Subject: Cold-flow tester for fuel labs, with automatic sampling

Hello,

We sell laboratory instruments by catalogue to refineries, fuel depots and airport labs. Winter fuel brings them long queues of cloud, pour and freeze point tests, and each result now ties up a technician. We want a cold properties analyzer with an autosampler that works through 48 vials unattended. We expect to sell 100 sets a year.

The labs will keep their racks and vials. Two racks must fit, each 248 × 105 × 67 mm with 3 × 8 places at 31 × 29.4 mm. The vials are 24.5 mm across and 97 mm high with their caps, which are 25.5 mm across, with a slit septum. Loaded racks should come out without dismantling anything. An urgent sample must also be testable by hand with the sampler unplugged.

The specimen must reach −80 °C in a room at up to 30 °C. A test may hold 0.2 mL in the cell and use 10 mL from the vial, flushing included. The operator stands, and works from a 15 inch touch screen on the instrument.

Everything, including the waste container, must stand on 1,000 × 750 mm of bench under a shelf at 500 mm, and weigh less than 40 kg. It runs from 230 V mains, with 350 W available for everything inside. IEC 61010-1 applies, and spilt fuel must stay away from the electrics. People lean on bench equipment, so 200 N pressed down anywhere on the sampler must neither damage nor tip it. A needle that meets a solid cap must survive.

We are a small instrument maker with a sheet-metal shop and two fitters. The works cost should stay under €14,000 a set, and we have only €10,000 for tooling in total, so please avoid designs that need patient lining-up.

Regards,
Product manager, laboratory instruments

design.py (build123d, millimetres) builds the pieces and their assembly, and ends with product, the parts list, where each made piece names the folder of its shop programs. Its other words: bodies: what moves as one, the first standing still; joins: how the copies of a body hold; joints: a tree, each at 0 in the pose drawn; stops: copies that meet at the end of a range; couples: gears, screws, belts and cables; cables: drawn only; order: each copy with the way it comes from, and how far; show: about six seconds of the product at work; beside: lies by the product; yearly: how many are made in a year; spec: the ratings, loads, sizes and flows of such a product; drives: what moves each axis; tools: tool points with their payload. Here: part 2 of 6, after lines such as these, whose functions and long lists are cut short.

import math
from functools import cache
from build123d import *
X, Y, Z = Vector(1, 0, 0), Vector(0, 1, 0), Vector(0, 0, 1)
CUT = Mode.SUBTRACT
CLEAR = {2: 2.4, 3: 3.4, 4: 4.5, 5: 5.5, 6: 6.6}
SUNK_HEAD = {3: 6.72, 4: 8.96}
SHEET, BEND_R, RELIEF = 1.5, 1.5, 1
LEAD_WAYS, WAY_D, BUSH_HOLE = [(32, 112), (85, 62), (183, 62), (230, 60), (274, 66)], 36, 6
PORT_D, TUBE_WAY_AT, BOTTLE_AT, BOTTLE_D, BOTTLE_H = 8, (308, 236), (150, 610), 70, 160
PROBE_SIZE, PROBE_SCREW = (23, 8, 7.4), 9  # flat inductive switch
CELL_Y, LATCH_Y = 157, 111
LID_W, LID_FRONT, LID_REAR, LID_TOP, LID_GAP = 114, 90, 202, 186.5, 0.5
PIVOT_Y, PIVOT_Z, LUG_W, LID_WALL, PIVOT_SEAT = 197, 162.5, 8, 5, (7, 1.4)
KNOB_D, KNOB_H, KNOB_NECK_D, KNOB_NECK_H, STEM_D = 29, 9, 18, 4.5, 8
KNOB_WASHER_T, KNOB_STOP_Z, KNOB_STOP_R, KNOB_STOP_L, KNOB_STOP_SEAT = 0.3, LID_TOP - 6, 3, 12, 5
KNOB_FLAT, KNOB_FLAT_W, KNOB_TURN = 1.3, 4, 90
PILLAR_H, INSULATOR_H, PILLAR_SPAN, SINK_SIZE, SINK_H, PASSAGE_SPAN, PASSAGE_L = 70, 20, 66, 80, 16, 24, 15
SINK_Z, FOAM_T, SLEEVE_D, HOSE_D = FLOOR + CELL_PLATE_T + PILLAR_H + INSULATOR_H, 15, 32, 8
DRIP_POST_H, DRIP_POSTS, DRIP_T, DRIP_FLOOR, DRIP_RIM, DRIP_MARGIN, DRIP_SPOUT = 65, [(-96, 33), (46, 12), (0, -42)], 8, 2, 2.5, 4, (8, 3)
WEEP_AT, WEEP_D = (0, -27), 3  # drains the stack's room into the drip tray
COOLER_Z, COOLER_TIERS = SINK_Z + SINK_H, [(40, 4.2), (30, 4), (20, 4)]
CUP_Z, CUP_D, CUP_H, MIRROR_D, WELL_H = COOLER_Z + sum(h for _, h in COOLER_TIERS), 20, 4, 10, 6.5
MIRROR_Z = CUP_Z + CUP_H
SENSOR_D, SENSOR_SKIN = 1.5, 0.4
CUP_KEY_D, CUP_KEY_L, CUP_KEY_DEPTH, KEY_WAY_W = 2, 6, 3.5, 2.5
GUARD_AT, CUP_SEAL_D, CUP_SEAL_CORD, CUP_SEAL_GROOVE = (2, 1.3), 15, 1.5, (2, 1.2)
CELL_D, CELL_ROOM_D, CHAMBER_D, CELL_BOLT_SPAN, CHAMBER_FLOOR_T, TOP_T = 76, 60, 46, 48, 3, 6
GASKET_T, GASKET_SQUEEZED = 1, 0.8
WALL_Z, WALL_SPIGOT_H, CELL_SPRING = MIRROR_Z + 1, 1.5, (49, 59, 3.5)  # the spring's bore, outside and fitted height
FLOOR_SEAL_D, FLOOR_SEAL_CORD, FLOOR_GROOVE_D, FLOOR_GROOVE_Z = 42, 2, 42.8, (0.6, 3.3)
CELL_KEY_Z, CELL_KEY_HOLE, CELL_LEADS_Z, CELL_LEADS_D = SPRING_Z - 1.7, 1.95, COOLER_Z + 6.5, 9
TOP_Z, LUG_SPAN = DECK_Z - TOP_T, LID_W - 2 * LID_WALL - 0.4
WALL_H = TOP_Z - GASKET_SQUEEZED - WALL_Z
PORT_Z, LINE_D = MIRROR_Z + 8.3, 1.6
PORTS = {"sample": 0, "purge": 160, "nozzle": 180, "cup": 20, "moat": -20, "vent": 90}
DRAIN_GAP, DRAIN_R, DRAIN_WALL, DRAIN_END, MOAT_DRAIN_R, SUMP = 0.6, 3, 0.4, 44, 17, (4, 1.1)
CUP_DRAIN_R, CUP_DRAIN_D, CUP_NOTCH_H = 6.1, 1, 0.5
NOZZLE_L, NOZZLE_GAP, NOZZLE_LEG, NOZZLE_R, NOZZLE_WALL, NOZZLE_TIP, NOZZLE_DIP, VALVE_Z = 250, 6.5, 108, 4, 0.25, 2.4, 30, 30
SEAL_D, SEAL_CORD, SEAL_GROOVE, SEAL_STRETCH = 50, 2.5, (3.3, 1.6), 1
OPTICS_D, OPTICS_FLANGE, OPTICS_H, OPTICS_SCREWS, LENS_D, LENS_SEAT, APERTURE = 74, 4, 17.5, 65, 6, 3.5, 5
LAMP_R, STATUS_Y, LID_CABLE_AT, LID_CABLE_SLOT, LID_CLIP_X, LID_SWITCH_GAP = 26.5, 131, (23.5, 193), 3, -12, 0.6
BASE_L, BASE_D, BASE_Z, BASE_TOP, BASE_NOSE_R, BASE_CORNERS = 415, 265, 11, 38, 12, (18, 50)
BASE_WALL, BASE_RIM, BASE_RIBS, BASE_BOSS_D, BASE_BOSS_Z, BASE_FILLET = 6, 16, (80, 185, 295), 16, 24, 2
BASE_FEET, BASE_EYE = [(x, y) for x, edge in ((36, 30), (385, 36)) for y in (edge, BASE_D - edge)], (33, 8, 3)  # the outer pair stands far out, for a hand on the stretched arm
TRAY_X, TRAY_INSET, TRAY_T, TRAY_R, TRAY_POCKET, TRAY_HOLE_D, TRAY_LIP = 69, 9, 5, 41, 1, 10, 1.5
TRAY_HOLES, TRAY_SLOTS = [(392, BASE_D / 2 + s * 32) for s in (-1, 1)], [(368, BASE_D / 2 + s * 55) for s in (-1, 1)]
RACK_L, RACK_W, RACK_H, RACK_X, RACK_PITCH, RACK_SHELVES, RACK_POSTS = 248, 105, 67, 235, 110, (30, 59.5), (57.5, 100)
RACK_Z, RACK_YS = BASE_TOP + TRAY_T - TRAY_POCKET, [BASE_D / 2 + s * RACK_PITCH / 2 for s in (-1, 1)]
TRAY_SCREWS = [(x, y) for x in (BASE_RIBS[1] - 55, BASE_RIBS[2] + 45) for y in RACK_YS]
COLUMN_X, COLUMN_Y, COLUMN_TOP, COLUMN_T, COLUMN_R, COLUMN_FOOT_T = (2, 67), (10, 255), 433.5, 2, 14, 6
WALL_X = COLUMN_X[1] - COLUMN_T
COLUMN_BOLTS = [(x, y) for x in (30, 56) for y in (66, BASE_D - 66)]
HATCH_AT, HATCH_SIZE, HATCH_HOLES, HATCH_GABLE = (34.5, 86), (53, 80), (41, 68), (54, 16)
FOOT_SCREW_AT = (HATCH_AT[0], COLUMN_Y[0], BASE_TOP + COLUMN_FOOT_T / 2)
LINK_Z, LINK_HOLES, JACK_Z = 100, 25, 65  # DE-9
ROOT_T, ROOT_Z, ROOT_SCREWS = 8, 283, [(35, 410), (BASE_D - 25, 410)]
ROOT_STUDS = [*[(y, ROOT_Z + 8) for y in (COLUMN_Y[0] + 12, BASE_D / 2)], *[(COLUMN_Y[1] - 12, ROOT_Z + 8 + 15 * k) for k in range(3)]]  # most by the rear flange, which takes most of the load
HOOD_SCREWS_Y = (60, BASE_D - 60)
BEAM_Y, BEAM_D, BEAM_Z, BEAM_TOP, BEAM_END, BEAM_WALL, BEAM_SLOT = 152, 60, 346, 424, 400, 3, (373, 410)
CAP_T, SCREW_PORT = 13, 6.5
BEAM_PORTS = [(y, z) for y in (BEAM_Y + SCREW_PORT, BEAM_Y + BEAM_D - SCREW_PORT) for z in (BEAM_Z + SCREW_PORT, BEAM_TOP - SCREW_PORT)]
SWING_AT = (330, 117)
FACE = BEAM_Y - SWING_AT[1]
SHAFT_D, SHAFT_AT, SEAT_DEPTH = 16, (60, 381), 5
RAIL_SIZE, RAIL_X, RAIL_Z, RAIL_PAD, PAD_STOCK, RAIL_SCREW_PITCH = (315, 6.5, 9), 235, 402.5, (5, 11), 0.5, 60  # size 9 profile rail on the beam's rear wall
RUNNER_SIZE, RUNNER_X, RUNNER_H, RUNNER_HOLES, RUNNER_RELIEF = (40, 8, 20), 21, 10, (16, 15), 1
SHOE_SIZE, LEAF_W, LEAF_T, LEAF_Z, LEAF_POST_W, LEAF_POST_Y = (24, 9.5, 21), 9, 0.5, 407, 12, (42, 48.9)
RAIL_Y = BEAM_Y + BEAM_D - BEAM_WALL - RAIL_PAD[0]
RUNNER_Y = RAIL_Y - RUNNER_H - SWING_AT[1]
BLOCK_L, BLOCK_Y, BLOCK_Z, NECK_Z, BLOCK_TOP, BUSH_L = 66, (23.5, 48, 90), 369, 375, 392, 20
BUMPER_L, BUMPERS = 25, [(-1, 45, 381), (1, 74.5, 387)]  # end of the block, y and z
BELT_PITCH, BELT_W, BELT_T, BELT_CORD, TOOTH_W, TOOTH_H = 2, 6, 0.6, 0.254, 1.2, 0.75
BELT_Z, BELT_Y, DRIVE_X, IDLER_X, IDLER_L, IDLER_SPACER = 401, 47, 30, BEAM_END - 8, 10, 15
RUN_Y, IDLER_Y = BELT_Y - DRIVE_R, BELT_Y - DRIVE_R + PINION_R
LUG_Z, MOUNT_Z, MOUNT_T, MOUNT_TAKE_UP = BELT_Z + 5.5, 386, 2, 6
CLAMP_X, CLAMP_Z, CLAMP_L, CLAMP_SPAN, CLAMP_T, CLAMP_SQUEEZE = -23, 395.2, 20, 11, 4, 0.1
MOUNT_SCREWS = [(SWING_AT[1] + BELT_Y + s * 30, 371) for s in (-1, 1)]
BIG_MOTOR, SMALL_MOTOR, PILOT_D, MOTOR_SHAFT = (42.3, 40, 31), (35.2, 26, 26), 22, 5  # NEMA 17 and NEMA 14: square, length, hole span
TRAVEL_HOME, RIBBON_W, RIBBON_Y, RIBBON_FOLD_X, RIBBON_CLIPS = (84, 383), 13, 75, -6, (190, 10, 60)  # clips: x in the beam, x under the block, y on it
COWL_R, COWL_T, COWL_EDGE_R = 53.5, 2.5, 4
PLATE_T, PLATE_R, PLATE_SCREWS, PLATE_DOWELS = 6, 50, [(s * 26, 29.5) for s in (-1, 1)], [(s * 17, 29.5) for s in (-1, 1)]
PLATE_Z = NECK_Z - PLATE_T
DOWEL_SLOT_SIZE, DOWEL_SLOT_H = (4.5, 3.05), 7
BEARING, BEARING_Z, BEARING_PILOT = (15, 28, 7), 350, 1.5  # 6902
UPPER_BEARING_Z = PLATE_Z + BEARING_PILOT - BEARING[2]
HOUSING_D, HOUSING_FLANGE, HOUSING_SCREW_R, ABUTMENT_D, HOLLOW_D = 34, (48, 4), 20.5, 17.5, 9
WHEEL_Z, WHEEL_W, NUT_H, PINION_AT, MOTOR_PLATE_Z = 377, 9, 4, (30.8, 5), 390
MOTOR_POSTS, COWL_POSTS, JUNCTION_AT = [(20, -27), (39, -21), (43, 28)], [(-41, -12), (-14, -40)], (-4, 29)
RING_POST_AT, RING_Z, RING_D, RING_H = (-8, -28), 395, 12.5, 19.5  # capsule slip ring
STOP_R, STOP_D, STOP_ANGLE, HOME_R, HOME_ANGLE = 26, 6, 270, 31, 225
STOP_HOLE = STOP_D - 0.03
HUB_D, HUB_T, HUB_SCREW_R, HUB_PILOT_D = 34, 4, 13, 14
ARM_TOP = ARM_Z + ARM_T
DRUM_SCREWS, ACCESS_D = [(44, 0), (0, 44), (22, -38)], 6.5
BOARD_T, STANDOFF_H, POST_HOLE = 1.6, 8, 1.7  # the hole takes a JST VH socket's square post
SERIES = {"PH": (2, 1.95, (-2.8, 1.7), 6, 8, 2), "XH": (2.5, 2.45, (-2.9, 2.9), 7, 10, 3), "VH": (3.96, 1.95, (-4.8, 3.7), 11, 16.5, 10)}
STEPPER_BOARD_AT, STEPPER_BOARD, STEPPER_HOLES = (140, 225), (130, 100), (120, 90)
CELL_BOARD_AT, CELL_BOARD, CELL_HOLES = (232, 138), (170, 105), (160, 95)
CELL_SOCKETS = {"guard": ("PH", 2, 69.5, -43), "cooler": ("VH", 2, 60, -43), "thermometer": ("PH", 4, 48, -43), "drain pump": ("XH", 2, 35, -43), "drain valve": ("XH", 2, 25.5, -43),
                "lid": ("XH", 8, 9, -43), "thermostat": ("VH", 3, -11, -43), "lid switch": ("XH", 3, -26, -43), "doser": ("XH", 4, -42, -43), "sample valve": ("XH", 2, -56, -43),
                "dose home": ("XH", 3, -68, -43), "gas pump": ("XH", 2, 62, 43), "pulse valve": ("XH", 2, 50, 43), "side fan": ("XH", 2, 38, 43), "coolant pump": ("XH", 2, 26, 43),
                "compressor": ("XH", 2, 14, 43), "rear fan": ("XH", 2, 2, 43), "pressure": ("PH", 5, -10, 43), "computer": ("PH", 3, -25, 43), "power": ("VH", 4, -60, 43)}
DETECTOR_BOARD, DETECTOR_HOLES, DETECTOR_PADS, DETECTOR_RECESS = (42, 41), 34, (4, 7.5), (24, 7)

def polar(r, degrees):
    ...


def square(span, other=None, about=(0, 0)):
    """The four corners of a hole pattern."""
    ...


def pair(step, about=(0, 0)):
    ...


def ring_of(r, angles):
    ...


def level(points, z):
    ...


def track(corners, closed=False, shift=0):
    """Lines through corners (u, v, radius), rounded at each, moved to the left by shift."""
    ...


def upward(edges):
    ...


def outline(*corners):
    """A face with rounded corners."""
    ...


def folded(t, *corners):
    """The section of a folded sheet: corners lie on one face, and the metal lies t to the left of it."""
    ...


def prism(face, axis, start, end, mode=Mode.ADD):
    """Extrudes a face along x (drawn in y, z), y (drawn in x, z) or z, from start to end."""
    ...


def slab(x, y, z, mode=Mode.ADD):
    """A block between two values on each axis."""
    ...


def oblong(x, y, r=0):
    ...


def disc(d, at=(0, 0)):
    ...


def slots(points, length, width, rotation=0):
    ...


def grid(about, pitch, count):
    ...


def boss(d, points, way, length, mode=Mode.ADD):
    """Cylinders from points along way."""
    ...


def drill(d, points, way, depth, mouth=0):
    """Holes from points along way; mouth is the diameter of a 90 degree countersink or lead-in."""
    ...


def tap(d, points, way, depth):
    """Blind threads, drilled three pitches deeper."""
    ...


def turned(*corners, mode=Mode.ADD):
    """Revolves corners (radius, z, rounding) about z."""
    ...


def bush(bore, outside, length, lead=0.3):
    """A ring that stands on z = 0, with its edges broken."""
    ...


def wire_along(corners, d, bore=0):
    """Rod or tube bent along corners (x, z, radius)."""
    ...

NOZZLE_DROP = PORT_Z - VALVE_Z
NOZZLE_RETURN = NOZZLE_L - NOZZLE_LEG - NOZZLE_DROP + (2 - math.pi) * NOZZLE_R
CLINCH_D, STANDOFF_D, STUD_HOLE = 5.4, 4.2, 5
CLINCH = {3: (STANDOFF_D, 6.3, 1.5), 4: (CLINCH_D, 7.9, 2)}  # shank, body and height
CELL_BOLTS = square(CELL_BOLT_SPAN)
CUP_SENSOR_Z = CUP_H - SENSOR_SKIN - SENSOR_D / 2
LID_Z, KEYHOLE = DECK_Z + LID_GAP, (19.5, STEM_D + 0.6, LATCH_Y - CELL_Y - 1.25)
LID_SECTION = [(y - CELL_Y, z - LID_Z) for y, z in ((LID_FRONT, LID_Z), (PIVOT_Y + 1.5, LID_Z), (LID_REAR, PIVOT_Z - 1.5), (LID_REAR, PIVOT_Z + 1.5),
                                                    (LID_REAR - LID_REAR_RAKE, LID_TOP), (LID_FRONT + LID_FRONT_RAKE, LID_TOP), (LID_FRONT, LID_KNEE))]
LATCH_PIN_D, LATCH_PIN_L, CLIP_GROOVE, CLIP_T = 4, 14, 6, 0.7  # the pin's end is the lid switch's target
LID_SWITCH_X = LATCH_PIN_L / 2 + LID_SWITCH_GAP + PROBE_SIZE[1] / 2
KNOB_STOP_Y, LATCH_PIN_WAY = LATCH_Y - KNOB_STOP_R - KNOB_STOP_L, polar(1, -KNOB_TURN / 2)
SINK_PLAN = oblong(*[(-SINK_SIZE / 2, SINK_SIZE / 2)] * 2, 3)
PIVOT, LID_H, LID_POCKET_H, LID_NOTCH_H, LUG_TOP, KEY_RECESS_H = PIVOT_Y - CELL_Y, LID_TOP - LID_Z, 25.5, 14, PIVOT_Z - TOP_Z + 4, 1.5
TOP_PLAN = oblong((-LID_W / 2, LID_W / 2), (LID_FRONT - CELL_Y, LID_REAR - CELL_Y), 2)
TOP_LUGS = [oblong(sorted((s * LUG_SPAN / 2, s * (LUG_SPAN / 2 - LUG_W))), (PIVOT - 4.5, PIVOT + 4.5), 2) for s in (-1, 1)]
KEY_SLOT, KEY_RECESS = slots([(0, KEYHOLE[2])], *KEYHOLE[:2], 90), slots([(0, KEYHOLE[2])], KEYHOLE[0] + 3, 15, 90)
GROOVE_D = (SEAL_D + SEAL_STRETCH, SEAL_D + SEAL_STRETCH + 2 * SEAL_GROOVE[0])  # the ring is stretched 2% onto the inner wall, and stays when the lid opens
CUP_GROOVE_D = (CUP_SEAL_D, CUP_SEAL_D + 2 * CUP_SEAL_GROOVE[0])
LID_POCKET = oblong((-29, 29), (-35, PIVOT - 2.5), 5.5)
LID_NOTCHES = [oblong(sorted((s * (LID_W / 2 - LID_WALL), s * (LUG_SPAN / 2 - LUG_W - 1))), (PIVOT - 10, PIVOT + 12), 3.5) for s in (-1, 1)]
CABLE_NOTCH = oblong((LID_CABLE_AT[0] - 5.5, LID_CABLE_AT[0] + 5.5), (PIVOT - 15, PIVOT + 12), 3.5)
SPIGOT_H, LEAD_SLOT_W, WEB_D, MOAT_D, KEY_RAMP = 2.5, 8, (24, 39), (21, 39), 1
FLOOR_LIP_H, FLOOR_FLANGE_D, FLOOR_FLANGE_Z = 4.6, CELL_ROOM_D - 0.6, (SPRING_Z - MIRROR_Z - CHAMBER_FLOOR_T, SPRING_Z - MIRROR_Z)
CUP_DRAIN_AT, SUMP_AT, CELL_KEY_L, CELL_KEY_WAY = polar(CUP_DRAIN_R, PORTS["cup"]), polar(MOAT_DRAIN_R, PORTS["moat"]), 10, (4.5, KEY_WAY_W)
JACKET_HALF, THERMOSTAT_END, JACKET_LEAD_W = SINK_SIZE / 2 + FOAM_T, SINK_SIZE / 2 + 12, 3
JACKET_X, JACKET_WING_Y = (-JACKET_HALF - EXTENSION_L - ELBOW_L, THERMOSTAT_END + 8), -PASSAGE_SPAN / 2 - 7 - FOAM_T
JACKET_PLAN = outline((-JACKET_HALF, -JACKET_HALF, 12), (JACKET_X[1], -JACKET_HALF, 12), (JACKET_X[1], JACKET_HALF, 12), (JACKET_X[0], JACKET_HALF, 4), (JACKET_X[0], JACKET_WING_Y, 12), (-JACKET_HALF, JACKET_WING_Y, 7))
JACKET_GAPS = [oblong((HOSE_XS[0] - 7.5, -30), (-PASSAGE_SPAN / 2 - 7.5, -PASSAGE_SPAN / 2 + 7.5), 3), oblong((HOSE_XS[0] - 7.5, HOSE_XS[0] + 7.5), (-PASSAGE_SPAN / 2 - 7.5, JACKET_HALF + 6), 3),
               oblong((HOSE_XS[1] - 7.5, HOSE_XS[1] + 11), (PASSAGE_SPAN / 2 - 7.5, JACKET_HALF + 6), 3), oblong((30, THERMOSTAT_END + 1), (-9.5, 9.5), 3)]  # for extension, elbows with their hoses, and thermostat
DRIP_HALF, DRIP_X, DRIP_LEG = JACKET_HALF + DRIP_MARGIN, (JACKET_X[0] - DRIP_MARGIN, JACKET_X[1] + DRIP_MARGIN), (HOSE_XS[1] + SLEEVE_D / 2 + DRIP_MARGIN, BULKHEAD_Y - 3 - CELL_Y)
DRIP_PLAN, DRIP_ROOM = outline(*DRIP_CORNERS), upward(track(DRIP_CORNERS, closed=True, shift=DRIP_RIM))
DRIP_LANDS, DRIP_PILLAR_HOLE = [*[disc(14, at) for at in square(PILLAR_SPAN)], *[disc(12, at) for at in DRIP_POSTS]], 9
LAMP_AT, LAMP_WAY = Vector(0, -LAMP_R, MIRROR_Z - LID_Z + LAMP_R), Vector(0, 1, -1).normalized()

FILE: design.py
# With glycol at -25 C in a room at 23 C, the jacket's skin stays over 12.5 C and the hoses' sleeves over 14.5 C; the dew point at 50% is 12 C
def make_sink_jacket():  # lags the sink and its fittings; z = 0 is the sink's underside
    with BuildPart() as piece:
        prism(JACKET_PLAN, "z", -FOAM_T, SINK_H)
        for room in (SINK_PLAN, *JACKET_GAPS):
            prism(room, "z", 0, SINK_H, CUT)
        slab((THERMOSTAT_END, JACKET_X[1]), (-JACKET_LEAD_W / 2, JACKET_LEAD_W / 2), ((SINK_H - JACKET_LEAD_W) / 2, SINK_H), CUT)
        drill(8.5, level(square(PILLAR_SPAN), 0), -Z, FOAM_T)
        drill(WEEP_D, [(*WEEP_AT, 0)], -Z, FOAM_T)
    return piece.part


def make_sink_collar():  # shuts the jacket round the cell, with a gap for the leads
    with BuildPart() as piece:
        prism(JACKET_PLAN - disc(CELL_D + 0.4) - oblong((-7, 7), (0, SINK_SIZE)), "z", 0, FOAM_T)
    return piece.part


def make_drip_tray():  # under sink and hoses; what it catches on a damp day dries in the fans' draught, and beyond 70 mL runs out at the front, clear of all that is live
    with BuildPart() as piece:
        prism(DRIP_PLAN, "z", 0, DRIP_T)
        prism(DRIP_ROOM - DRIP_LANDS, "z", DRIP_FLOOR, DRIP_T, CUT)
        slab((-DRIP_SPOUT[0] / 2, DRIP_SPOUT[0] / 2), (-DRIP_HALF, DRIP_RIM - DRIP_HALF), (DRIP_T - DRIP_SPOUT[1], DRIP_T), CUT)
        drill(DRIP_PILLAR_HOLE, level(square(PILLAR_SPAN), 0), Z, DRIP_T)
        drill(4, level(DRIP_POSTS, 0), Z, DRIP_T)
    return piece.part


def make_cup():  # its top face is lapped to a mirror, its underside lies on the stack in a film of grease; one bore takes the thermometer, one the guard against overheating
    r = CUP_D / 2 - 0.1
    with BuildPart() as piece:
        turned((0, 0), (r - 0.3, 0), (r, 0.3), (r, CUP_H - 0.2), (r - 0.2, CUP_H), (0, CUP_H))
        drill(SENSOR_D, [(0, r, CUP_SENSOR_Z), (GUARD_AT[0], r, GUARD_AT[1])], -Y, 12)
        drill(CUP_KEY_D, [(0, -r, CUP_H / 2)], Y, CUP_KEY_DEPTH)  # its key keeps the bores in line with the slot for their leads
    return piece.part


def make_cell_base():
    with BuildPart() as piece:
        bush(CELL_ROOM_D, CELL_D, WALL_Z - COOLER_Z)
        drill(CLEAR[4], level(CELL_BOLTS, 0), Z, WALL_Z - COOLER_Z)
        drill(CELL_LEADS_D, [(0, CELL_D / 2, CELL_LEADS_Z - COOLER_Z)], -Y, 10)
        drill(CELL_KEY_HOLE, [(0, -CELL_D / 2, CELL_KEY_Z - COOLER_Z)], Y, CELL_KEY_L)
    return piece.part


# The chamber's floor is a piston in the wall. A wave spring presses it hard onto the cup, and the cup onto the stack, with 165 to 235 N over the stack's
# tolerance of 0.5 each way. The cup's O-ring takes 90 N of that at most, so the seat stays shut and the groove alone sets the ring's squeeze
def make_chamber_floor():  # forms the cup's black wall; z = 0 is the mirror
    (low, high), piston, root, flange, skirt = FLOOR_FLANGE_Z, CHAMBER_D / 2 - 0.2, FLOOR_GROOVE_D / 2, FLOOR_FLANGE_D / 2, WEB_D[1] / 2
    with BuildPart() as piece:
        turned((MIRROR_D / 2, 0), (CUP_D / 2, 0), (CUP_D / 2, 0.3 - SPIGOT_H), (CUP_D / 2 + 0.3, -SPIGOT_H), (skirt, -SPIGOT_H), (skirt, low), (flange - 0.5, low), (flange, low + 0.5), (flange, high),
               (piston, high), (piston, FLOOR_GROOVE_Z[0]), (root, FLOOR_GROOVE_Z[0]), (root, FLOOR_GROOVE_Z[1]), (piston, FLOOR_GROOVE_Z[1]), (piston, FLOOR_LIP_H - 0.3), (piston - 0.3, FLOOR_LIP_H),
               (MOAT_D[0] / 2, FLOOR_LIP_H), (MOAT_D[0] / 2, WELL_H), (8.5, WELL_H), (MIRROR_D / 2, 3))
        prism(disc(WEB_D[1]) - disc(WEB_D[0]), "z", -SPIGOT_H, 0, CUT)  # a thin web lets less heat in
        prism(disc(MOAT_D[1]) - disc(MOAT_D[0]), "z", CHAMBER_FLOOR_T, FLOOR_LIP_H, CUT)
        drill(SUMP[0], [SUMP_AT + Z * CHAMBER_FLOOR_T], -Z, SUMP[1])
        prism(disc(CUP_GROOVE_D[1]) - disc(CUP_GROOVE_D[0]), "z", 0, CUP_SEAL_GROOVE[1], CUT)
        slab((-LEAD_SLOT_W / 2, LEAD_SLOT_W / 2), (0, WEB_D[0] / 2), (-SPIGOT_H, 0), CUT)
        slab((-KEY_WAY_W / 2, KEY_WAY_W / 2), (-WEB_D[0] / 2 - 1, 0), (-SPIGOT_H, 0), CUT)
        prism(slots([(0, -flange)], *CELL_KEY_WAY, 90), "z", low, high, CUT)
        # The cup is emptied through its own wall, by a notch at the mirror's rim and a bore behind it, so that nothing stands in the specimen
        drill(CUP_DRAIN_D, [CUP_DRAIN_AT], Z, WELL_H)
        prism(slots([CUP_DRAIN_AT - polar(CUP_DRAIN_D, PORTS["cup"])], 3 * CUP_DRAIN_D, CUP_DRAIN_D, PORTS["cup"]), "z", 0, CUP_NOTCH_H, CUT)
    return piece.part


def make_chamber_gasket():
    with BuildPart() as piece:
        boss(CELL_D, [(0, 0, 0)], Z, GASKET_T)
        drill(CHAMBER_D, [(0, 0, 0)], Z, GASKET_T)
        drill(CLEAR[4], level(CELL_BOLTS, 0), Z, GASKET_T)
    return piece.part


def make_chamber_wall():  # z = 0 stands on the cell base; its spigot centres it there and bears on the spring
    bore, spigot, r = CHAMBER_D / 2, CELL_ROOM_D / 2 - 0.05, CELL_D / 2
    with BuildPart() as piece:
        turned((bore + 0.5, -WALL_SPIGOT_H), (spigot - 0.3, -WALL_SPIGOT_H), (spigot, 0.3 - WALL_SPIGOT_H), (spigot, 0), (r - 0.3, 0), (r, 0.3), (r, WALL_H - 0.3), (r - 0.3, WALL_H),
               (bore + 0.3, WALL_H), (bore, WALL_H - 0.3), (bore, 1.2 - WALL_SPIGOT_H))
        drill(CLEAR[4], level(CELL_BOLTS, 0), Z, WALL_H)
        for angle in PORTS.values():
            drill(5, [polar(r, angle) + Z * (PORT_Z - WALL_Z)], polar(-1, angle), r - bore + 1)
    return piece.part


def make_chamber_top():
    with BuildPart() as piece:
        prism(TOP_PLAN, "z", 0, TOP_T)
        for s, lug in zip((-1, 1), TOP_LUGS):
            prism(lug, "z", TOP_T, LUG_TOP)
            drill(3, [(s * LUG_SPAN / 2, PIVOT, PIVOT_Z - TOP_Z)], X * -s, LUG_W)
        drill(CHAMBER_D, [(0, 0, 0)], Z, TOP_T)
        prism(disc(GROOVE_D[1]) - disc(GROOVE_D[0]), "z", TOP_T - SEAL_GROOVE[1], TOP_T, CUT)
        prism(KEY_SLOT, "z", 0, TOP_T, CUT)
        chamfer(piece.faces().sort_by(Axis.Z)[0].inner_wires().sort_by(Axis.Y)[0].edges(), KEY_RAMP)  # the latch pin rides up it and draws the lid onto its seal
        prism(KEY_RECESS, "z", TOP_T - KEY_RECESS_H, TOP_T, CUT)
        drill(CLEAR[4], level(CELL_BOLTS, TOP_T), -Z, TOP_T, SUNK_HEAD[4])
        drill(3, [(LID_SWITCH_X + PROBE_SCREW, LATCH_Y - CELL_Y, 0)], Z, TOP_T)
        drill(BUSH_HOLE, [(LID_CABLE_AT[0], LID_CABLE_AT[1] - CELL_Y, 0)], Z, TOP_T)
        slab([LID_CABLE_AT[0] + s * LID_CABLE_SLOT / 2 for s in (-1, 1)], (LID_CABLE_AT[1] - CELL_Y, LID_REAR - CELL_Y), (0, TOP_T), CUT)  # the lid's cable is laid in with both its plugs on
    return piece.part


NOZZLE_KNEE = polar(NOZZLE_TIP + NOZZLE_R * math.tan(math.radians(NOZZLE_DIP / 2)), 180 - NOZZLE_DIP)
NOZZLE_PATH = [(0, -NOZZLE_KNEE.Y), (NOZZLE_KNEE.X, 0, NOZZLE_R), *[(-NOZZLE_LEG - NOZZLE_R, z, NOZZLE_R) for z in (0, -NOZZLE_DROP)], (NOZZLE_RETURN - NOZZLE_LEG, -NOZZLE_DROP)]


def make_nozzle(path=NOZZLE_PATH):  # it goes through its fitting with a straight tip, which is then bent toward the middle of the sample; origin on the port's axis, over the tip
    with BuildPart() as piece:
        wire_along(path, LINE_D, LINE_D - 2 * NOZZLE_WALL)
    return piece.part


MOAT_DRAIN_PATH = [(MOAT_DRAIN_R, MIRROR_Z + CHAMBER_FLOOR_T - SUMP[1] + DRAIN_GAP - PORT_Z), (MOAT_DRAIN_R, 0, DRAIN_R), (DRAIN_END, 0)]


def make_moat_drain():  # takes from the sump what runs over when the cup is flushed; origin on the cell's axis at the ports' height
    with BuildPart() as piece:
        wire_along(MOAT_DRAIN_PATH, LINE_D, LINE_D - 2 * DRAIN_WALL)
    return piece.part


def make_lid():
    with BuildPart() as piece:
        prism(outline(*LID_SECTION), "x", -LID_W / 2, LID_W / 2)
        drill(OPTICS_D + 0.1, [(0, 0, 0)], Z, OPTICS_FLANGE)
        prism(LID_POCKET, "z", 0, LID_POCKET_H, CUT)
        for s, notch in zip((-1, 1), LID_NOTCHES):
            prism(notch, "z", 0, LID_NOTCH_H, CUT)
            drill(4.1, [(s * LID_W / 2, PIVOT, PIVOT_Z - LID_Z)], X * -s, LID_WALL)
            drill(PIVOT_SEAT[0], [(s * LID_W / 2, PIVOT, PIVOT_Z - LID_Z)], X * -s, PIVOT_SEAT[1])
            tap(3, [(s * OPTICS_SCREWS / 2, 0, OPTICS_FLANGE)], Z, 8)
        prism(CABLE_NOTCH, "z", 0, LID_NOTCH_H, CUT)  # no edge sweeps over the cable as the lid opens
        drill(STEM_D, [(0, LATCH_Y - CELL_Y, 0)], Z, LID_H)
        drill(KNOB_STOP_SEAT, [(0, KNOB_STOP_Y - CELL_Y, KNOB_STOP_Z - LID_Z)], -Y, 5)
        drill(3, [(0, KNOB_STOP_Y - CELL_Y, KNOB_STOP_Z - LID_Z)], Y, LATCH_Y - KNOB_STOP_Y)
        drill(3.1, [(0, STATUS_Y - CELL_Y, LID_POCKET_H)], Z, LID_H)
    return piece.part


def make_optics_block():  # holds lens, lamp and detector, and presses on the seal
    cone, recess, floor = 2 * LAMP_R + MIRROR_Z - LID_Z, DETECTOR_RECESS[0] / 2, OPTICS_H - DETECTOR_RECESS[1]
    with BuildPart() as piece:
        turned((APERTURE / 2, 0), (OPTICS_D / 2 - 0.3, 0), (OPTICS_D / 2, 0.3), (OPTICS_D / 2, OPTICS_FLANGE - 0.3), (OPTICS_D / 2 - 0.3, OPTICS_FLANGE), (cone - OPTICS_FLANGE, OPTICS_FLANGE),
               (22, cone - 22), (22, OPTICS_H), (recess, OPTICS_H), (recess, floor), (LENS_D / 2 + 0.05, floor), (LENS_D / 2 + 0.05, LENS_SEAT), (APERTURE / 2, LENS_SEAT))
        drill(CLEAR[3], [(s * OPTICS_SCREWS / 2, 0, 0) for s in (-1, 1)], Z, OPTICS_FLANGE, SUNK_HEAD[3])
        tap(2, [(s * DETECTOR_HOLES / 2, 0, OPTICS_H) for s in (-1, 1)], -Z, 6)
        drill(3.1, [LAMP_AT - LAMP_WAY], LAMP_WAY, 14)
    return piece.part


def make_knob():  # a quarter turn sets its cross pin under the chamber top, where the seal's push and a wave washer keep it; z = 0 is the lid's top
    stem, groove, top, pin = STEM_D / 2 - 0.03, LID_Z - LID_TOP, KNOB_NECK_H + KNOB_H, TOP_Z - LID_TOP - LATCH_PIN_D / 2
    with BuildPart() as piece:
        turned((0, pin - 4.5), (stem - 1, pin - 4.5), (stem, pin - 3.5), (stem, groove - CLIP_T - 0.15), (CLIP_GROOVE / 2, groove - CLIP_T - 0.15), (CLIP_GROOVE / 2, groove - 0.1), (stem, groove - 0.1),
               (stem, KNOB_WASHER_T), (KNOB_NECK_D / 2, KNOB_WASHER_T), (KNOB_NECK_D / 2, KNOB_NECK_H), (KNOB_D / 2 - 1, KNOB_NECK_H), (KNOB_D / 2, KNOB_NECK_H + 1), (KNOB_D / 2, top - 1), (KNOB_D / 2 - 1, top), (0, top))
        drill(LATCH_PIN_D - 0.02, [Z * pin - LATCH_PIN_WAY * STEM_D / 2], LATCH_PIN_WAY, STEM_D)
        slab((-stem, stem), (KNOB_FLAT, stem), [KNOB_STOP_Z - LID_TOP + s * KNOB_FLAT_W / 2 for s in (-1, 1)], CUT)  # this flat meets the stop screw at both ends of the turn
    return piece.part


# ================================================================ Boards
def bare_board(size, holes, d):
    with BuildPart() as piece:
        prism(oblong(*[(-s / 2, s / 2) for s in size], 2), "z", 0, BOARD_T)
        drill(d, level(holes, 0), Z, BOARD_T)
    return piece.part


def make_stepper_board():
    return bare_board(STEPPER_BOARD, square(*STEPPER_HOLES), 3.2)


def make_cell_board():
    posts = [p for series, poles, *at in CELL_SOCKETS.values() if series == "VH" for p in grid(at, (SERIES[series][0], 0), (poles, 1))]
    with BuildPart() as piece:
        add(bare_board(CELL_BOARD, square(*CELL_HOLES), 3.2))
        drill(POST_HOLE, level(posts, 0), Z, BOARD_T)
    return piece.part


def make_detector_board():
    return bare_board(DETECTOR_BOARD, [(s * DETECTOR_HOLES / 2, 0) for s in (-1, 1)], 2.2)


# ================================================================ Sampler: base, column and beam
SHAFT_SEAT = (SWING_AT[1] + SHAFT_AT[0], SHAFT_AT[1])
RAIL_SCREWS = grid((RAIL_X, RAIL_Z), (RAIL_SCREW_PITCH, 0), (6, 1))
BELT_WINDOW = ((SWING_AT[1] + BELT_Y - 9, SWING_AT[1] + BELT_Y + 9), (BELT_Z - 5, BELT_Z + 5))
CABLE_WINDOW = ((BEAM_Y + 17, BEAM_Y + BEAM_D - 12), (BEAM_Z + BEAM_WALL, BEAM_Z + 13.5))
HOME_SCREW, FLAG_SCREW, FLAG_T = 10, 6.5, 1
ROOT_STUD_L, ROOT_STUD_MOUTH = 15, 8.5  # the countersink takes the stud's flange and weld
TRAY_CORNERS = [(TRAY_X, TRAY_INSET, 4), (BASE_L - TRAY_INSET, TRAY_INSET, TRAY_R), (BASE_L - TRAY_INSET, BASE_D - TRAY_INSET, TRAY_R), (TRAY_X, BASE_D - TRAY_INSET, 4)]
TRAY_PLAN, TRAY_LIP_PLAN = outline(*TRAY_CORNERS), upward(track(TRAY_CORNERS, closed=True, shift=-TRAY_LIP))
RACK_SEATS = [oblong((RACK_X - RACK_L / 2 - 0.3, RACK_X + RACK_L / 2 + 0.3), (y - RACK_W / 2 - 0.3, y + RACK_W / 2 + 0.3), 7) for y in RACK_YS]
DRAIN_SLOTS, TRAY_EDGE_R = slots(TRAY_SLOTS, 40, 7, 90), 2
IDLER_AT, CAP_NOTCH_DEPTH, LUG_TIP = (IDLER_X, SWING_AT[1] + IDLER_Y), 6, IDLER_X - 4.5
CAP_PLAN, CAP_NOTCH = oblong((BEAM_Y, BEAM_Y + BEAM_D), (BEAM_Z, BEAM_TOP), 2), oblong((BEAM_Y - 5, BEAM_Y + 5), (BEAM_SLOT[1] - 10, BEAM_SLOT[1]), 2.2)
CAP_LUG = oblong((IDLER_AT[1] - 4.5, IDLER_AT[1] + 4.5), (LUG_Z, LUG_Z + 6), 1)
HOOD_FOOT_SCREWS = [(y, BASE_TOP + COLUMN_FOOT_T / 2) for y in (45, BASE_D - 45)]


def base_plan(inset):
    small, large = (max(r - inset, 4) for r in BASE_CORNERS)
    return outline((inset, inset, small), (BASE_L - inset, inset, large), (BASE_L - inset, BASE_D - inset, large), (inset, BASE_D - inset, small))


BASE_MIDDLE, BASE_UNDER = (BASE_Z + BASE_TOP) / 2, BASE_TOP - BASE_WALL
BASE_LEAN = math.tan(math.radians(2)) * (BASE_TOP - BASE_MIDDLE)


def base_loft(*rows, mode=Mode.ADD):
    loft([Pos(0, 0, z) * base_plan(inset) for z, inset in rows], ruled=True, mode=mode)


@cache
def base_skin():
    """The outside, with 2 degrees of draft from the middle of its rim."""
    with BuildPart(mode=Mode.PRIVATE) as skin:
        base_loft((BASE_Z, BASE_LEAN), (BASE_MIDDLE, 0), (BASE_TOP, BASE_LEAN))
        fillet(skin.edges().filter_by(lambda e: abs(e.center().Z - BASE_MIDDLE) > BASE_NOSE_R), BASE_NOSE_R)
    return skin.part


@cache
def base_room():  # the cored hollow between ribs and bosses
    with BuildPart(mode=Mode.PRIVATE) as room:
        base_loft((BASE_Z, BASE_RIM), (BASE_Z + BASE_WALL, BASE_RIM - 1), (BASE_MIDDLE, BASE_WALL + 1), (BASE_UNDER, BASE_WALL + 4))
        for x in BASE_RIBS:
            prism(outline((x - 2, BASE_Z + 5), (x + 2, BASE_Z + 5), (x + 3, BASE_UNDER + 1), (x - 3, BASE_UNDER + 1)), "y", 0, BASE_D, CUT)
        for points, z in ((BASE_FEET, BASE_Z), (COLUMN_BOLTS + TRAY_SCREWS, BASE_BOSS_Z)):
            with Locations(*level(points, z)):
                Cone(BASE_BOSS_D / 2 - 1, BASE_BOSS_D / 2, BASE_UNDER + 1 - z, align=(Align.CENTER, Align.CENTER, Align.MIN), mode=CUT)
        fillet(room.edges().group_by(Axis.Z)[-1], BASE_FILLET)
    return room.part


def make_base():
    with BuildPart() as piece:
        add(base_skin())
        add(base_room(), mode=CUT)
        drill(CLEAR[6], level(COLUMN_BOLTS, BASE_TOP), -Z, BASE_TOP - BASE_BOSS_Z)
        drill(12, level(COLUMN_BOLTS, BASE_BOSS_Z), Z, 2)
        tap(4, level(TRAY_SCREWS, BASE_TOP), -Z, 8)
        tap(4, level(BASE_FEET, BASE_Z), Z, 10)
        drill(BASE_EYE[1], [(BASE_EYE[0], 0, BASE_MIDDLE)], Y, BASE_EYE[2])
    return piece.part


def make_base_plug():
    r, depth = BASE_EYE[1] / 2 - 0.05, BASE_EYE[2]
    return make_revolved((0, 0), (r, 0), (r, depth), (r / 2, depth + 0.8, 3), (0, depth + 0.8))


def make_tray():
    with BuildPart() as piece:
        prism(TRAY_PLAN, "z", 0, TRAY_T)
        fillet(piece.edges().group_by(Axis.Z)[-1], TRAY_EDGE_R)
        prism(TRAY_LIP_PLAN, "z", 0, TRAY_LIP)
        for seat in RACK_SEATS:
            prism(seat, "z", TRAY_T - TRAY_POCKET, TRAY_T, CUT)
        prism(DRAIN_SLOTS, "z", 0, TRAY_T, CUT)
        drill(TRAY_HOLE_D, level(TRAY_HOLES, 0), Z, TRAY_T)
        drill(CLEAR[4], level(TRAY_SCREWS, TRAY_T - TRAY_POCKET), -Z, TRAY_T, SUNK_HEAD[4])
    return piece.part


def make_column():
    (left, right), (front, rear) = COLUMN_X, COLUMN_Y
    with BuildPart() as piece:
        prism(folded(COLUMN_T, (left, front), (right, front, 2 * COLUMN_T), (right, rear, 2 * COLUMN_T), (left, rear)), "z", BASE_TOP, COLUMN_TOP)
        prism(outline((left, BASE_TOP), (right, BASE_TOP), (right, COLUMN_TOP), (left, COLUMN_TOP, COLUMN_R)), "y", front, rear, Mode.INTERSECT)
        drill(CLEAR[4], [(WALL_X, y, z) for y, z in BEAM_PORTS + ROOT_SCREWS], X, COLUMN_T)
        window = outline((BEAM_Y + BEAM_WALL, 360, 2), (CABLE_WINDOW[0][0], 360, 2), (CABLE_WINDOW[0][0], CABLE_WINDOW[1][0], 2), (CABLE_WINDOW[0][1], CABLE_WINDOW[1][0], 2),
                         (CABLE_WINDOW[0][1], 360, 2), (BEAM_Y + BEAM_D - BEAM_WALL, 360, 2), (BEAM_Y + BEAM_D - BEAM_WALL, 410, 2), (BEAM_Y + BEAM_WALL, 410, 2))
        prism(window, "x", WALL_X, right, CUT)
        prism(Pos(*HATCH_AT) * oblong((-14, 14), (-30, 30), 3), "y", front, front + COLUMN_T, CUT)
        drill(CLINCH[3][0], [(x, front, z) for x, z in square(*HATCH_HOLES, HATCH_AT)], Y, COLUMN_T)
        drill(CLEAR[3], [FOOT_SCREW_AT], Y, COLUMN_T)
        prism(Pos(HATCH_AT[0], LINK_Z) * (oblong((-5.7, 5.7), (-9.7, 9.7), 1) + slots([(0, 0)], LINK_HOLES + 3.2, 3.2, 90)), "y", rear - COLUMN_T, rear, CUT)  # DE-9
        drill(PORT_D + 0.2, [(HATCH_AT[0], rear, JACK_Z)], -Y, COLUMN_T)
    return piece.part


def make_column_foot():
    left, front, rear = COLUMN_X[0] + SHEET, COLUMN_Y[0] + COLUMN_T, COLUMN_Y[1] - COLUMN_T
    with BuildPart() as piece:
        prism(outline((left, front, 1), (WALL_X, front, 3), (WALL_X, rear, 3), (left, rear, 1)), "z", BASE_TOP, BASE_TOP + COLUMN_FOOT_T)
        prism(oblong((19, 54), (82, BASE_D - 82), 8), "z", BASE_TOP, BASE_TOP + COLUMN_FOOT_T, CUT)
        drill(6, level(COLUMN_BOLTS, BASE_TOP), Z, COLUMN_FOOT_T)
        tap(3, [(left, y, z) for y, z in HOOD_FOOT_SCREWS], X, 6)
        tap(3, [Vector(FOOT_SCREW_AT) + Y * COLUMN_T], Y, 6)
    return piece.part


def make_column_hood():
    left = COLUMN_X[0]
    with BuildPart() as piece:
        prism(folded(-SHEET, (left, BASE_TOP - 1), (left, COLUMN_TOP, COLUMN_R), (WALL_X - 1, COLUMN_TOP)), "y", COLUMN_Y[0] + COLUMN_T + 0.5, COLUMN_Y[1] - COLUMN_T - 0.5)
        drill(CLEAR[3], [(left, y, z) for y, z in HOOD_FOOT_SCREWS], X, SHEET)
        drill(CLEAR[3], [(WALL_X - ROOT_T / 2 - 1, y, COLUMN_TOP) for y in HOOD_SCREWS_Y], -Z, SHEET)
    return piece.part


def make_hatch():
    x, y = (s / 2 for s in HATCH_SIZE)
    with BuildPart() as piece:
        prism(outline((-x, -y, 2), (x, -y, 2), (x, y, 10), (0, y + HATCH_GABLE[0], HATCH_GABLE[1]), (-x, y, 10)), "z", 0, SHEET)
        drill(CLEAR[3], level(square(*HATCH_HOLES), 0), Z, SHEET)
    return piece.part

# The beam's moment, 74 N m with a hand leaning on its end, reaches the column's flanges as a couple between the root plate's top edge and the studs
# along its foot: 320 N at most on a stud, and 120 MPa in the column
def make_root_plate():  # it also seats the guide shaft
    back, top = WALL_X - ROOT_T, COLUMN_TOP - SHEET
    with BuildPart() as piece:
        prism(oblong((COLUMN_Y[0] + 6, COLUMN_Y[1] - 6), (ROOT_Z, top), 3), "x", back, WALL_X)
        for window in (BELT_WINDOW, CABLE_WINDOW, ((45, 120), (ROOT_Z + 27, top - 32))):
            prism(oblong(*window, 3.5), "x", back, WALL_X, CUT)
        drill(SHAFT_D, [(WALL_X, *SHAFT_SEAT)], -X, SEAT_DEPTH, SHAFT_D + 0.8)
        drill(CLEAR[4], [(back, y, z) for y, z in BEAM_PORTS], X, ROOT_T)
        drill(4, [(back, y, z) for y, z in ROOT_SCREWS + MOUNT_SCREWS], X, ROOT_T)
        drill(STUD_HOLE, [(WALL_X, y, z) for y, z in ROOT_STUDS], -X, ROOT_T, ROOT_STUD_MOUTH)
        tap(3, [(WALL_X - ROOT_T / 2 - 1, y, top) for y in HOOD_SCREWS_Y], -Z, 8)
    return piece.part


def make_motor_mount():  # its slots tension the belt; origin on the motor's axis
    wall = WALL_X - ROOT_T - DRIVE_X
    with BuildPart() as piece:
        prism(folded(-MOUNT_T, (-24, MOUNT_T), (wall, MOUNT_T, 2 * MOUNT_T), (wall, -26)), "y", -38, 38)
        prism(slots([(-1, 0)], PILOT_D + 0.4 + MOUNT_TAKE_UP, PILOT_D + 0.4), "z", 0, MOUNT_T, CUT)
        prism(slots(square(BIG_MOTOR[2], about=(-1, 0)), CLEAR[3] + MOUNT_TAKE_UP, CLEAR[3]), "z", 0, MOUNT_T, CUT)
        drill(CLEAR[4], [(wall, y - SWING_AT[1] - BELT_Y, z - MOUNT_Z) for y, z in MOUNT_SCREWS], -X, MOUNT_T)
    return piece.part


def beam_section():
    """An open-fronted extrusion with a screw port in each corner and a pad for the rail."""
    (front, rear), (low, high), port = (BEAM_Y, BEAM_Y + BEAM_D), BEAM_SLOT, SCREW_PORT + 4.5
    pad = [(y, RAIL_Z + s * RAIL_PAD[1] / 2, 0.8) for y, s in ((rear - BEAM_WALL, 1), (RAIL_Y - PAD_STOCK, 1), (RAIL_Y - PAD_STOCK, -1), (rear - BEAM_WALL, -1))]
    inside = [(front + BEAM_WALL, high, 0.5), (front + BEAM_WALL, BEAM_TOP - port, 1), (front + port, BEAM_TOP - port, 3), (front + port, BEAM_TOP - BEAM_WALL, 1),
              (rear - port, BEAM_TOP - BEAM_WALL, 1), (rear - port, BEAM_TOP - port, 3), (rear - BEAM_WALL, BEAM_TOP - port, 1), *pad, (rear - BEAM_WALL, BEAM_Z + port, 1),
              (rear - port, BEAM_Z + port, 3), (rear - port, BEAM_Z + BEAM_WALL, 1), (front + port, BEAM_Z + BEAM_WALL, 1), (front + port, BEAM_Z + port, 3),
              (front + BEAM_WALL, BEAM_Z + port, 1), (front + BEAM_WALL, low, 0.5)]
    return outline((front, low, 0.5), (front, BEAM_Z, 2), (rear, BEAM_Z, 2), (rear, BEAM_TOP, 2), (front, BEAM_TOP, 2), (front, high, 0.5), *inside)


def make_beam():
    with BuildPart() as piece:
        prism(beam_section(), "x", COLUMN_X[1], BEAM_END)
        slab((COLUMN_X[1], BEAM_END), (RAIL_Y - PAD_STOCK, RAIL_Y), [RAIL_Z + s * RAIL_PAD[1] / 2 for s in (-1, 1)], CUT)  # the pad is milled straight through the open front, and stays bare
        for x, way in ((COLUMN_X[1], X), (BEAM_END, -X)):
            tap(4, [(x, y, z) for y, z in BEAM_PORTS], way, 14)
        drill(CLEAR[3], [(x, RAIL_Y, z) for x, z in RAIL_SCREWS], Y, BEAM_Y + BEAM_D - RAIL_Y)
    return piece.part


def make_end_cap():
    with BuildPart() as piece:
        prism(CAP_PLAN, "x", BEAM_END, BEAM_END + CAP_T)
        prism(CAP_NOTCH, "x", BEAM_END, BEAM_END + CAP_NOTCH_DEPTH, CUT)
        prism(CAP_LUG, "x", LUG_TIP, BEAM_END)
        drill(3, [(*IDLER_AT, LUG_Z)], Z, 6)
        drill(SHAFT_D, [(BEAM_END, *SHAFT_SEAT)], X, SEAT_DEPTH, SHAFT_D + 0.8)
        tap(2, [(BEAM_END, SWING_AT[1] + TRAVEL_HOME[0], TRAVEL_HOME[1] - HOME_SCREW)], X, 6)
        drill(CLEAR[4], [(BEAM_END, y, z) for y, z in BEAM_PORTS], X, CAP_T)
        drill(8, [(BEAM_END + CAP_T, y, z) for y, z in BEAM_PORTS], -X, 4.5)
    return piece.part


# ================================================================ Sampler: carriage, about the swing axis
HOUSING_SCREWS = ring_of(HOUSING_SCREW_R, (60, 180, 300))
HUB_SCREWS = ring_of(HUB_SCREW_R, (0, 120, 240))
ANVIL_T, ANVIL_TOP, GROOVE_Z, HOME_LEAD_AT = 8, BELT_Z + 4.5, BELT_Z - BELT_W / 2 - 0.2, (-44, -2)
RUNNER_SCREWS, CLAMP_SCREWS = square(*RUNNER_HOLES, (RUNNER_X, RAIL_Z)), pair((CLAMP_SPAN / 2, 0), (CLAMP_X, CLAMP_Z))
BLOCK_PLAN, BLOCK_STEP = oblong((-BLOCK_L / 2, BLOCK_L / 2), BLOCK_Y[::2], 1), oblong((-BLOCK_L / 2 - 8, BLOCK_L / 2 + 8), (BLOCK_Y[0] - 8, BLOCK_Y[1]), 7)
ANVIL = oblong((CLAMP_X - CLAMP_L / 2, CLAMP_X + CLAMP_L / 2), (RUN_Y, RUN_Y + ANVIL_T), 1)
ANVIL_TEETH = grid((CLAMP_X, RUN_Y + TOOTH_H - TOOTH_W / 2), (BELT_PITCH, 0), (8, 1))
SHOE_Y, SHOE_Z = (RUNNER_Y - SHOE_SIZE[1], RUNNER_Y), (RAIL_Z - SHOE_SIZE[2] / 2, RAIL_Z + SHOE_SIZE[2] / 2)
over_runner = lambda w, y, r=1: oblong((RUNNER_X - w / 2, RUNNER_X + w / 2), y, r)
LEAF_POST, SHOE_PLAN, SHOE_NOTCH = over_runner(LEAF_POST_W, LEAF_POST_Y), over_runner(SHOE_SIZE[0], SHOE_Y, 0.5), over_runner(LEAF_W + 0.4, (SHOE_Y[0] - 5, SHOE_Y[1] + 5), 3.5)
BLOCK_RELIEF, LEAF_SCREWS = over_runner(RUNNER_SIZE[0] + 2, (SHOE_Y[0] - 3, BLOCK_Y[2] + 6), 5.5), [(RUNNER_X, sum(y) / 2) for y in (LEAF_POST_Y, SHOE_Y)]
DOWEL_SLOT = slots(PLATE_DOWELS[1:], *DOWEL_SLOT_SIZE)
CLAMP_PLAN = oblong((-CLAMP_L / 2, CLAMP_L / 2), (-3, ANVIL_TOP - CLAMP_Z), 0.5)
CLAMP_CHANNEL = oblong((-CLAMP_L, CLAMP_L), (GROOVE_Z - CLAMP_Z, 2 * BELT_Z - GROOVE_Z - CLAMP_Z), 2.5)


def make_carriage_block():
    half = BLOCK_L / 2
    with BuildPart() as piece:
        prism(BLOCK_PLAN, "z", BLOCK_Z, BLOCK_TOP)
        prism(BLOCK_STEP, "z", BLOCK_Z, NECK_Z, CUT)
        prism(ANVIL, "z", BLOCK_TOP, ANVIL_TOP)
        drill(TOOTH_W, level(ANVIL_TEETH, GROOVE_Z), Z, ANVIL_TOP - GROOVE_Z)  # four teeth of each end of the belt lie in these
        drill(3, [(x, RUN_Y, z) for x, z in CLAMP_SCREWS], Y, ANVIL_T)
        prism(LEAF_POST, "z", BLOCK_TOP, LEAF_Z)  # between the belt's two runs
        tap(3, [(*LEAF_SCREWS[0], LEAF_Z)], -Z, 7)
        prism(BLOCK_RELIEF, "z", BLOCK_TOP - RUNNER_RELIEF, BLOCK_TOP, CUT)  # room for the runner to float
        drill(SHAFT_D + 2, [(-half, *SHAFT_AT)], X, BLOCK_L, SHAFT_D + 2.8)
        tap(3, [(*JUNCTION_AT, BLOCK_TOP)], -Z, 6)
        drill(CLEAR[4], level(PLATE_SCREWS, NECK_Z), Z, BLOCK_TOP - NECK_Z)
        drill(8, level(PLATE_SCREWS, BLOCK_TOP), -Z, 4)
        drill(3, level(PLATE_DOWELS[:1], NECK_Z), Z, 9)
        prism(DOWEL_SLOT, "z", NECK_Z, NECK_Z + DOWEL_SLOT_H, CUT)  # one dowel places the plate; the other only clocks it, and their distance is free
        tap(2, [(half, TRAVEL_HOME[0], TRAVEL_HOME[1] - FLAG_SCREW)], -X, 6)
        for s, y, z in BUMPERS:
            tap(4, [(s * half, y, z)], X * -s, 8)
    return piece.part


# The shaft alone carries the carriage, and the rail floats: a leaf from block to runner, stiff along its length only, keeps the carriage from rolling.
# A rail 0.5 high or low bends the leaf with 17 N, which adds 2 N of drag; one nearer or farther rolls the carriage a little, and is taught out with the corner vials
def make_runner_leaf():
    with BuildPart() as piece:
        prism(over_runner(LEAF_W, (LEAF_POST_Y[0], RUNNER_Y - 1)), "z", LEAF_Z, LEAF_Z + LEAF_T)
        drill(CLEAR[3] - 0.2, level(LEAF_SCREWS, LEAF_Z), Z, LEAF_T)
    return piece.part


def make_runner_shoe():  # its notch keeps the leaf square to the rail
    with BuildPart() as piece:
        prism(SHOE_PLAN, "z", *SHOE_Z)
        prism(SHOE_NOTCH, "z", LEAF_Z, SHOE_Z[1], CUT)
        tap(3, [(*LEAF_SCREWS[1], LEAF_Z)], -Z, 7)
        drill(CLEAR[3], [(x, RUNNER_Y, z) for x, z in RUNNER_SCREWS], -Y, SHOE_SIZE[1])
    return piece.part


def make_belt_clamp():  # screwed on from the front, it squeezes the belt's ends into the anvil's grooves and shuts them in
    with BuildPart() as piece:
        prism(CLAMP_PLAN, "z", 0, CLAMP_T)
        prism(CLAMP_CHANNEL, "z", CLAMP_T - BELT_T + CLAMP_SQUEEZE, CLAMP_T, CUT)
        drill(CLEAR[3], level(pair((CLAMP_SPAN / 2, 0)), 0), Z, CLAMP_T)
    return piece.part


def cowl_plan(r, rear):
    return outline((-r, rear), (-r, -r, r), (r, -r, r), (r, rear))


def make_carriage_plate():
    with BuildPart() as piece:
        prism(cowl_plan(PLATE_R, FACE - 1), "z", PLATE_Z, NECK_Z)
        drill(BEARING[1] - 2.5, [(0, 0, PLATE_Z)], Z, PLATE_T)
        drill(BEARING[1], [(0, 0, PLATE_Z)], Z, BEARING_PILOT, BEARING[1] + 0.6)
        drill(15, [(*PINION_AT, PLATE_Z)], Z, PLATE_T)
        drill(BUSH_HOLE, [(*HOME_LEAD_AT, PLATE_Z)], Z, PLATE_T)
        drill(4, level(PLATE_SCREWS, PLATE_Z), Z, PLATE_T)
        drill(3, level(HOUSING_SCREWS + MOTOR_POSTS + COWL_POSTS + [RING_POST_AT], PLATE_Z), Z, PLATE_T)
        drill(2.98, level(PLATE_DOWELS, PLATE_Z), Z, PLATE_T)
        drill(ACCESS_D, level(DRUM_SCREWS[-1:], PLATE_Z), Z, PLATE_T)  # the arm swings each of the drum's screws under it
        drill(STOP_HOLE, level(ring_of(STOP_R, [STOP_ANGLE]), PLATE_Z), Z, PLATE_T)
        drill(2, level(ring_of(HOME_R + HOME_SCREW, [HOME_ANGLE]), PLATE_Z), Z, PLATE_T)
    return piece.part


def make_swing_housing():
    seat, low, flange = BEARING[1] / 2, BEARING_Z - 1.5, PLATE_Z - HOUSING_FLANGE[1]
    with BuildPart() as piece:
        turned((seat - 1.25, low), (HOUSING_D / 2 - 0.5, low), (HOUSING_D / 2, low + 0.5), (HOUSING_D / 2, flange), (HOUSING_FLANGE[0] / 2, flange), (HOUSING_FLANGE[0] / 2, PLATE_Z),
               (seat + 0.5, PLATE_Z), (seat, PLATE_Z - 0.5), (seat, BEARING_Z), (seat - 1.25, BEARING_Z))
        drill(CLEAR[3], level(HOUSING_SCREWS, flange), Z, HOUSING_FLANGE[1])
        drill(STOP_D + 1, level(ring_of(STOP_R, [STOP_ANGLE]), flange), Z, HOUSING_FLANGE[1])  # a notch clears the fixed stop
    return piece.part


def make_bearing_spacer():
    with BuildPart() as piece:
        bush(BEARING[1] - 3, BEARING[1] - 0.06, UPPER_BEARING_Z - BEARING_Z - BEARING[2])
    return piece.part


def make_inner_spacer():
    with BuildPart() as piece:
        bush(BEARING[0] + 0.05, ABUTMENT_D + 0.3, UPPER_BEARING_Z - BEARING_Z - BEARING[2], 0.2)
    return piece.part


def make_swing_collar():
    with BuildPart() as piece:
        bush(BEARING[0] + 0.05, ABUTMENT_D + 0.3, WHEEL_Z - UPPER_BEARING_Z - BEARING[2], 0.2)
    return piece.part


THREAD_Z, SHAFT_TOP, THREAD_RELIEF = WHEEL_Z + WHEEL_W - 0.5, WHEEL_Z + WHEEL_W + NUT_H + 1.5, (0.75, 2)
FLAT_Z, FLAT_Y = (WHEEL_Z + 1.5, THREAD_Z - THREAD_RELIEF[1]), BEARING[0] / 2 - 0.7


def make_swing_shaft():  # hollow for the arm's leads
    r, pilot, thread, top, neck = BEARING[0] / 2, HUB_PILOT_D / 2 - 0.02, THREAD_Z, SHAFT_TOP, BEARING[0] / 2 - THREAD_RELIEF[0]
    with BuildPart() as piece:
        turned((HOLLOW_D / 2, ARM_TOP - 3), (pilot - 0.5, ARM_TOP - 3), (pilot, ARM_TOP - 2.5), (pilot, ARM_TOP), (HUB_D / 2, ARM_TOP), (HUB_D / 2, ARM_TOP + HUB_T), (ABUTMENT_D / 2, ARM_TOP + HUB_T),
               (ABUTMENT_D / 2, BEARING_Z), (r, BEARING_Z), (r, FLAT_Z[1]), (neck, FLAT_Z[1]), (neck, thread), (r, thread), (r, top - 0.8), (r - 0.8, top), (HOLLOW_D / 2, top))
        slab((-r, r), (FLAT_Y, r), FLAT_Z, CUT)
        drill(CLEAR[3], level(HUB_SCREWS, ARM_TOP), Z, HUB_T)
    return piece.part


def make_motor_plate():  # its slots tension the swing belt
    x, y = PINION_AT
    with BuildPart() as piece:
        prism(outline((13, -32, 4), (30, -32, 6), (45, -22, 5), (49.5, -8, 10), (49.5, 33, 4), (37, 33, 4), (37, 22.8, 1), (13, 22.8, 2)), "z", 0, 3)
        drill(PILOT_D + 0.2, [(x, y, 0)], Z, 3)
        drill(CLEAR[3], level(square(SMALL_MOTOR[2], about=PINION_AT), 0), Z, 3)
        prism(slots(MOTOR_POSTS, CLEAR[3] + 1.4, CLEAR[3], math.degrees(math.atan2(y, x))), "z", 0, 3, CUT)
    return piece.part


COWL_GUARD = [(-COWL_R + 1, BEAM_TOP - COWL_T), (-COWL_R + 1, NECK_Z + 1), *[(-BLOCK_L / 2 - 1, z) for z in (NECK_Z + 1, BLOCK_TOP + 9)],
              *[(JUNCTION_AT[0] + 9, z) for z in (BLOCK_TOP + 9, BLOCK_TOP + 1)], (COWL_R - 1, BLOCK_TOP + 1), (COWL_R - 1, BEAM_TOP - COWL_T)]
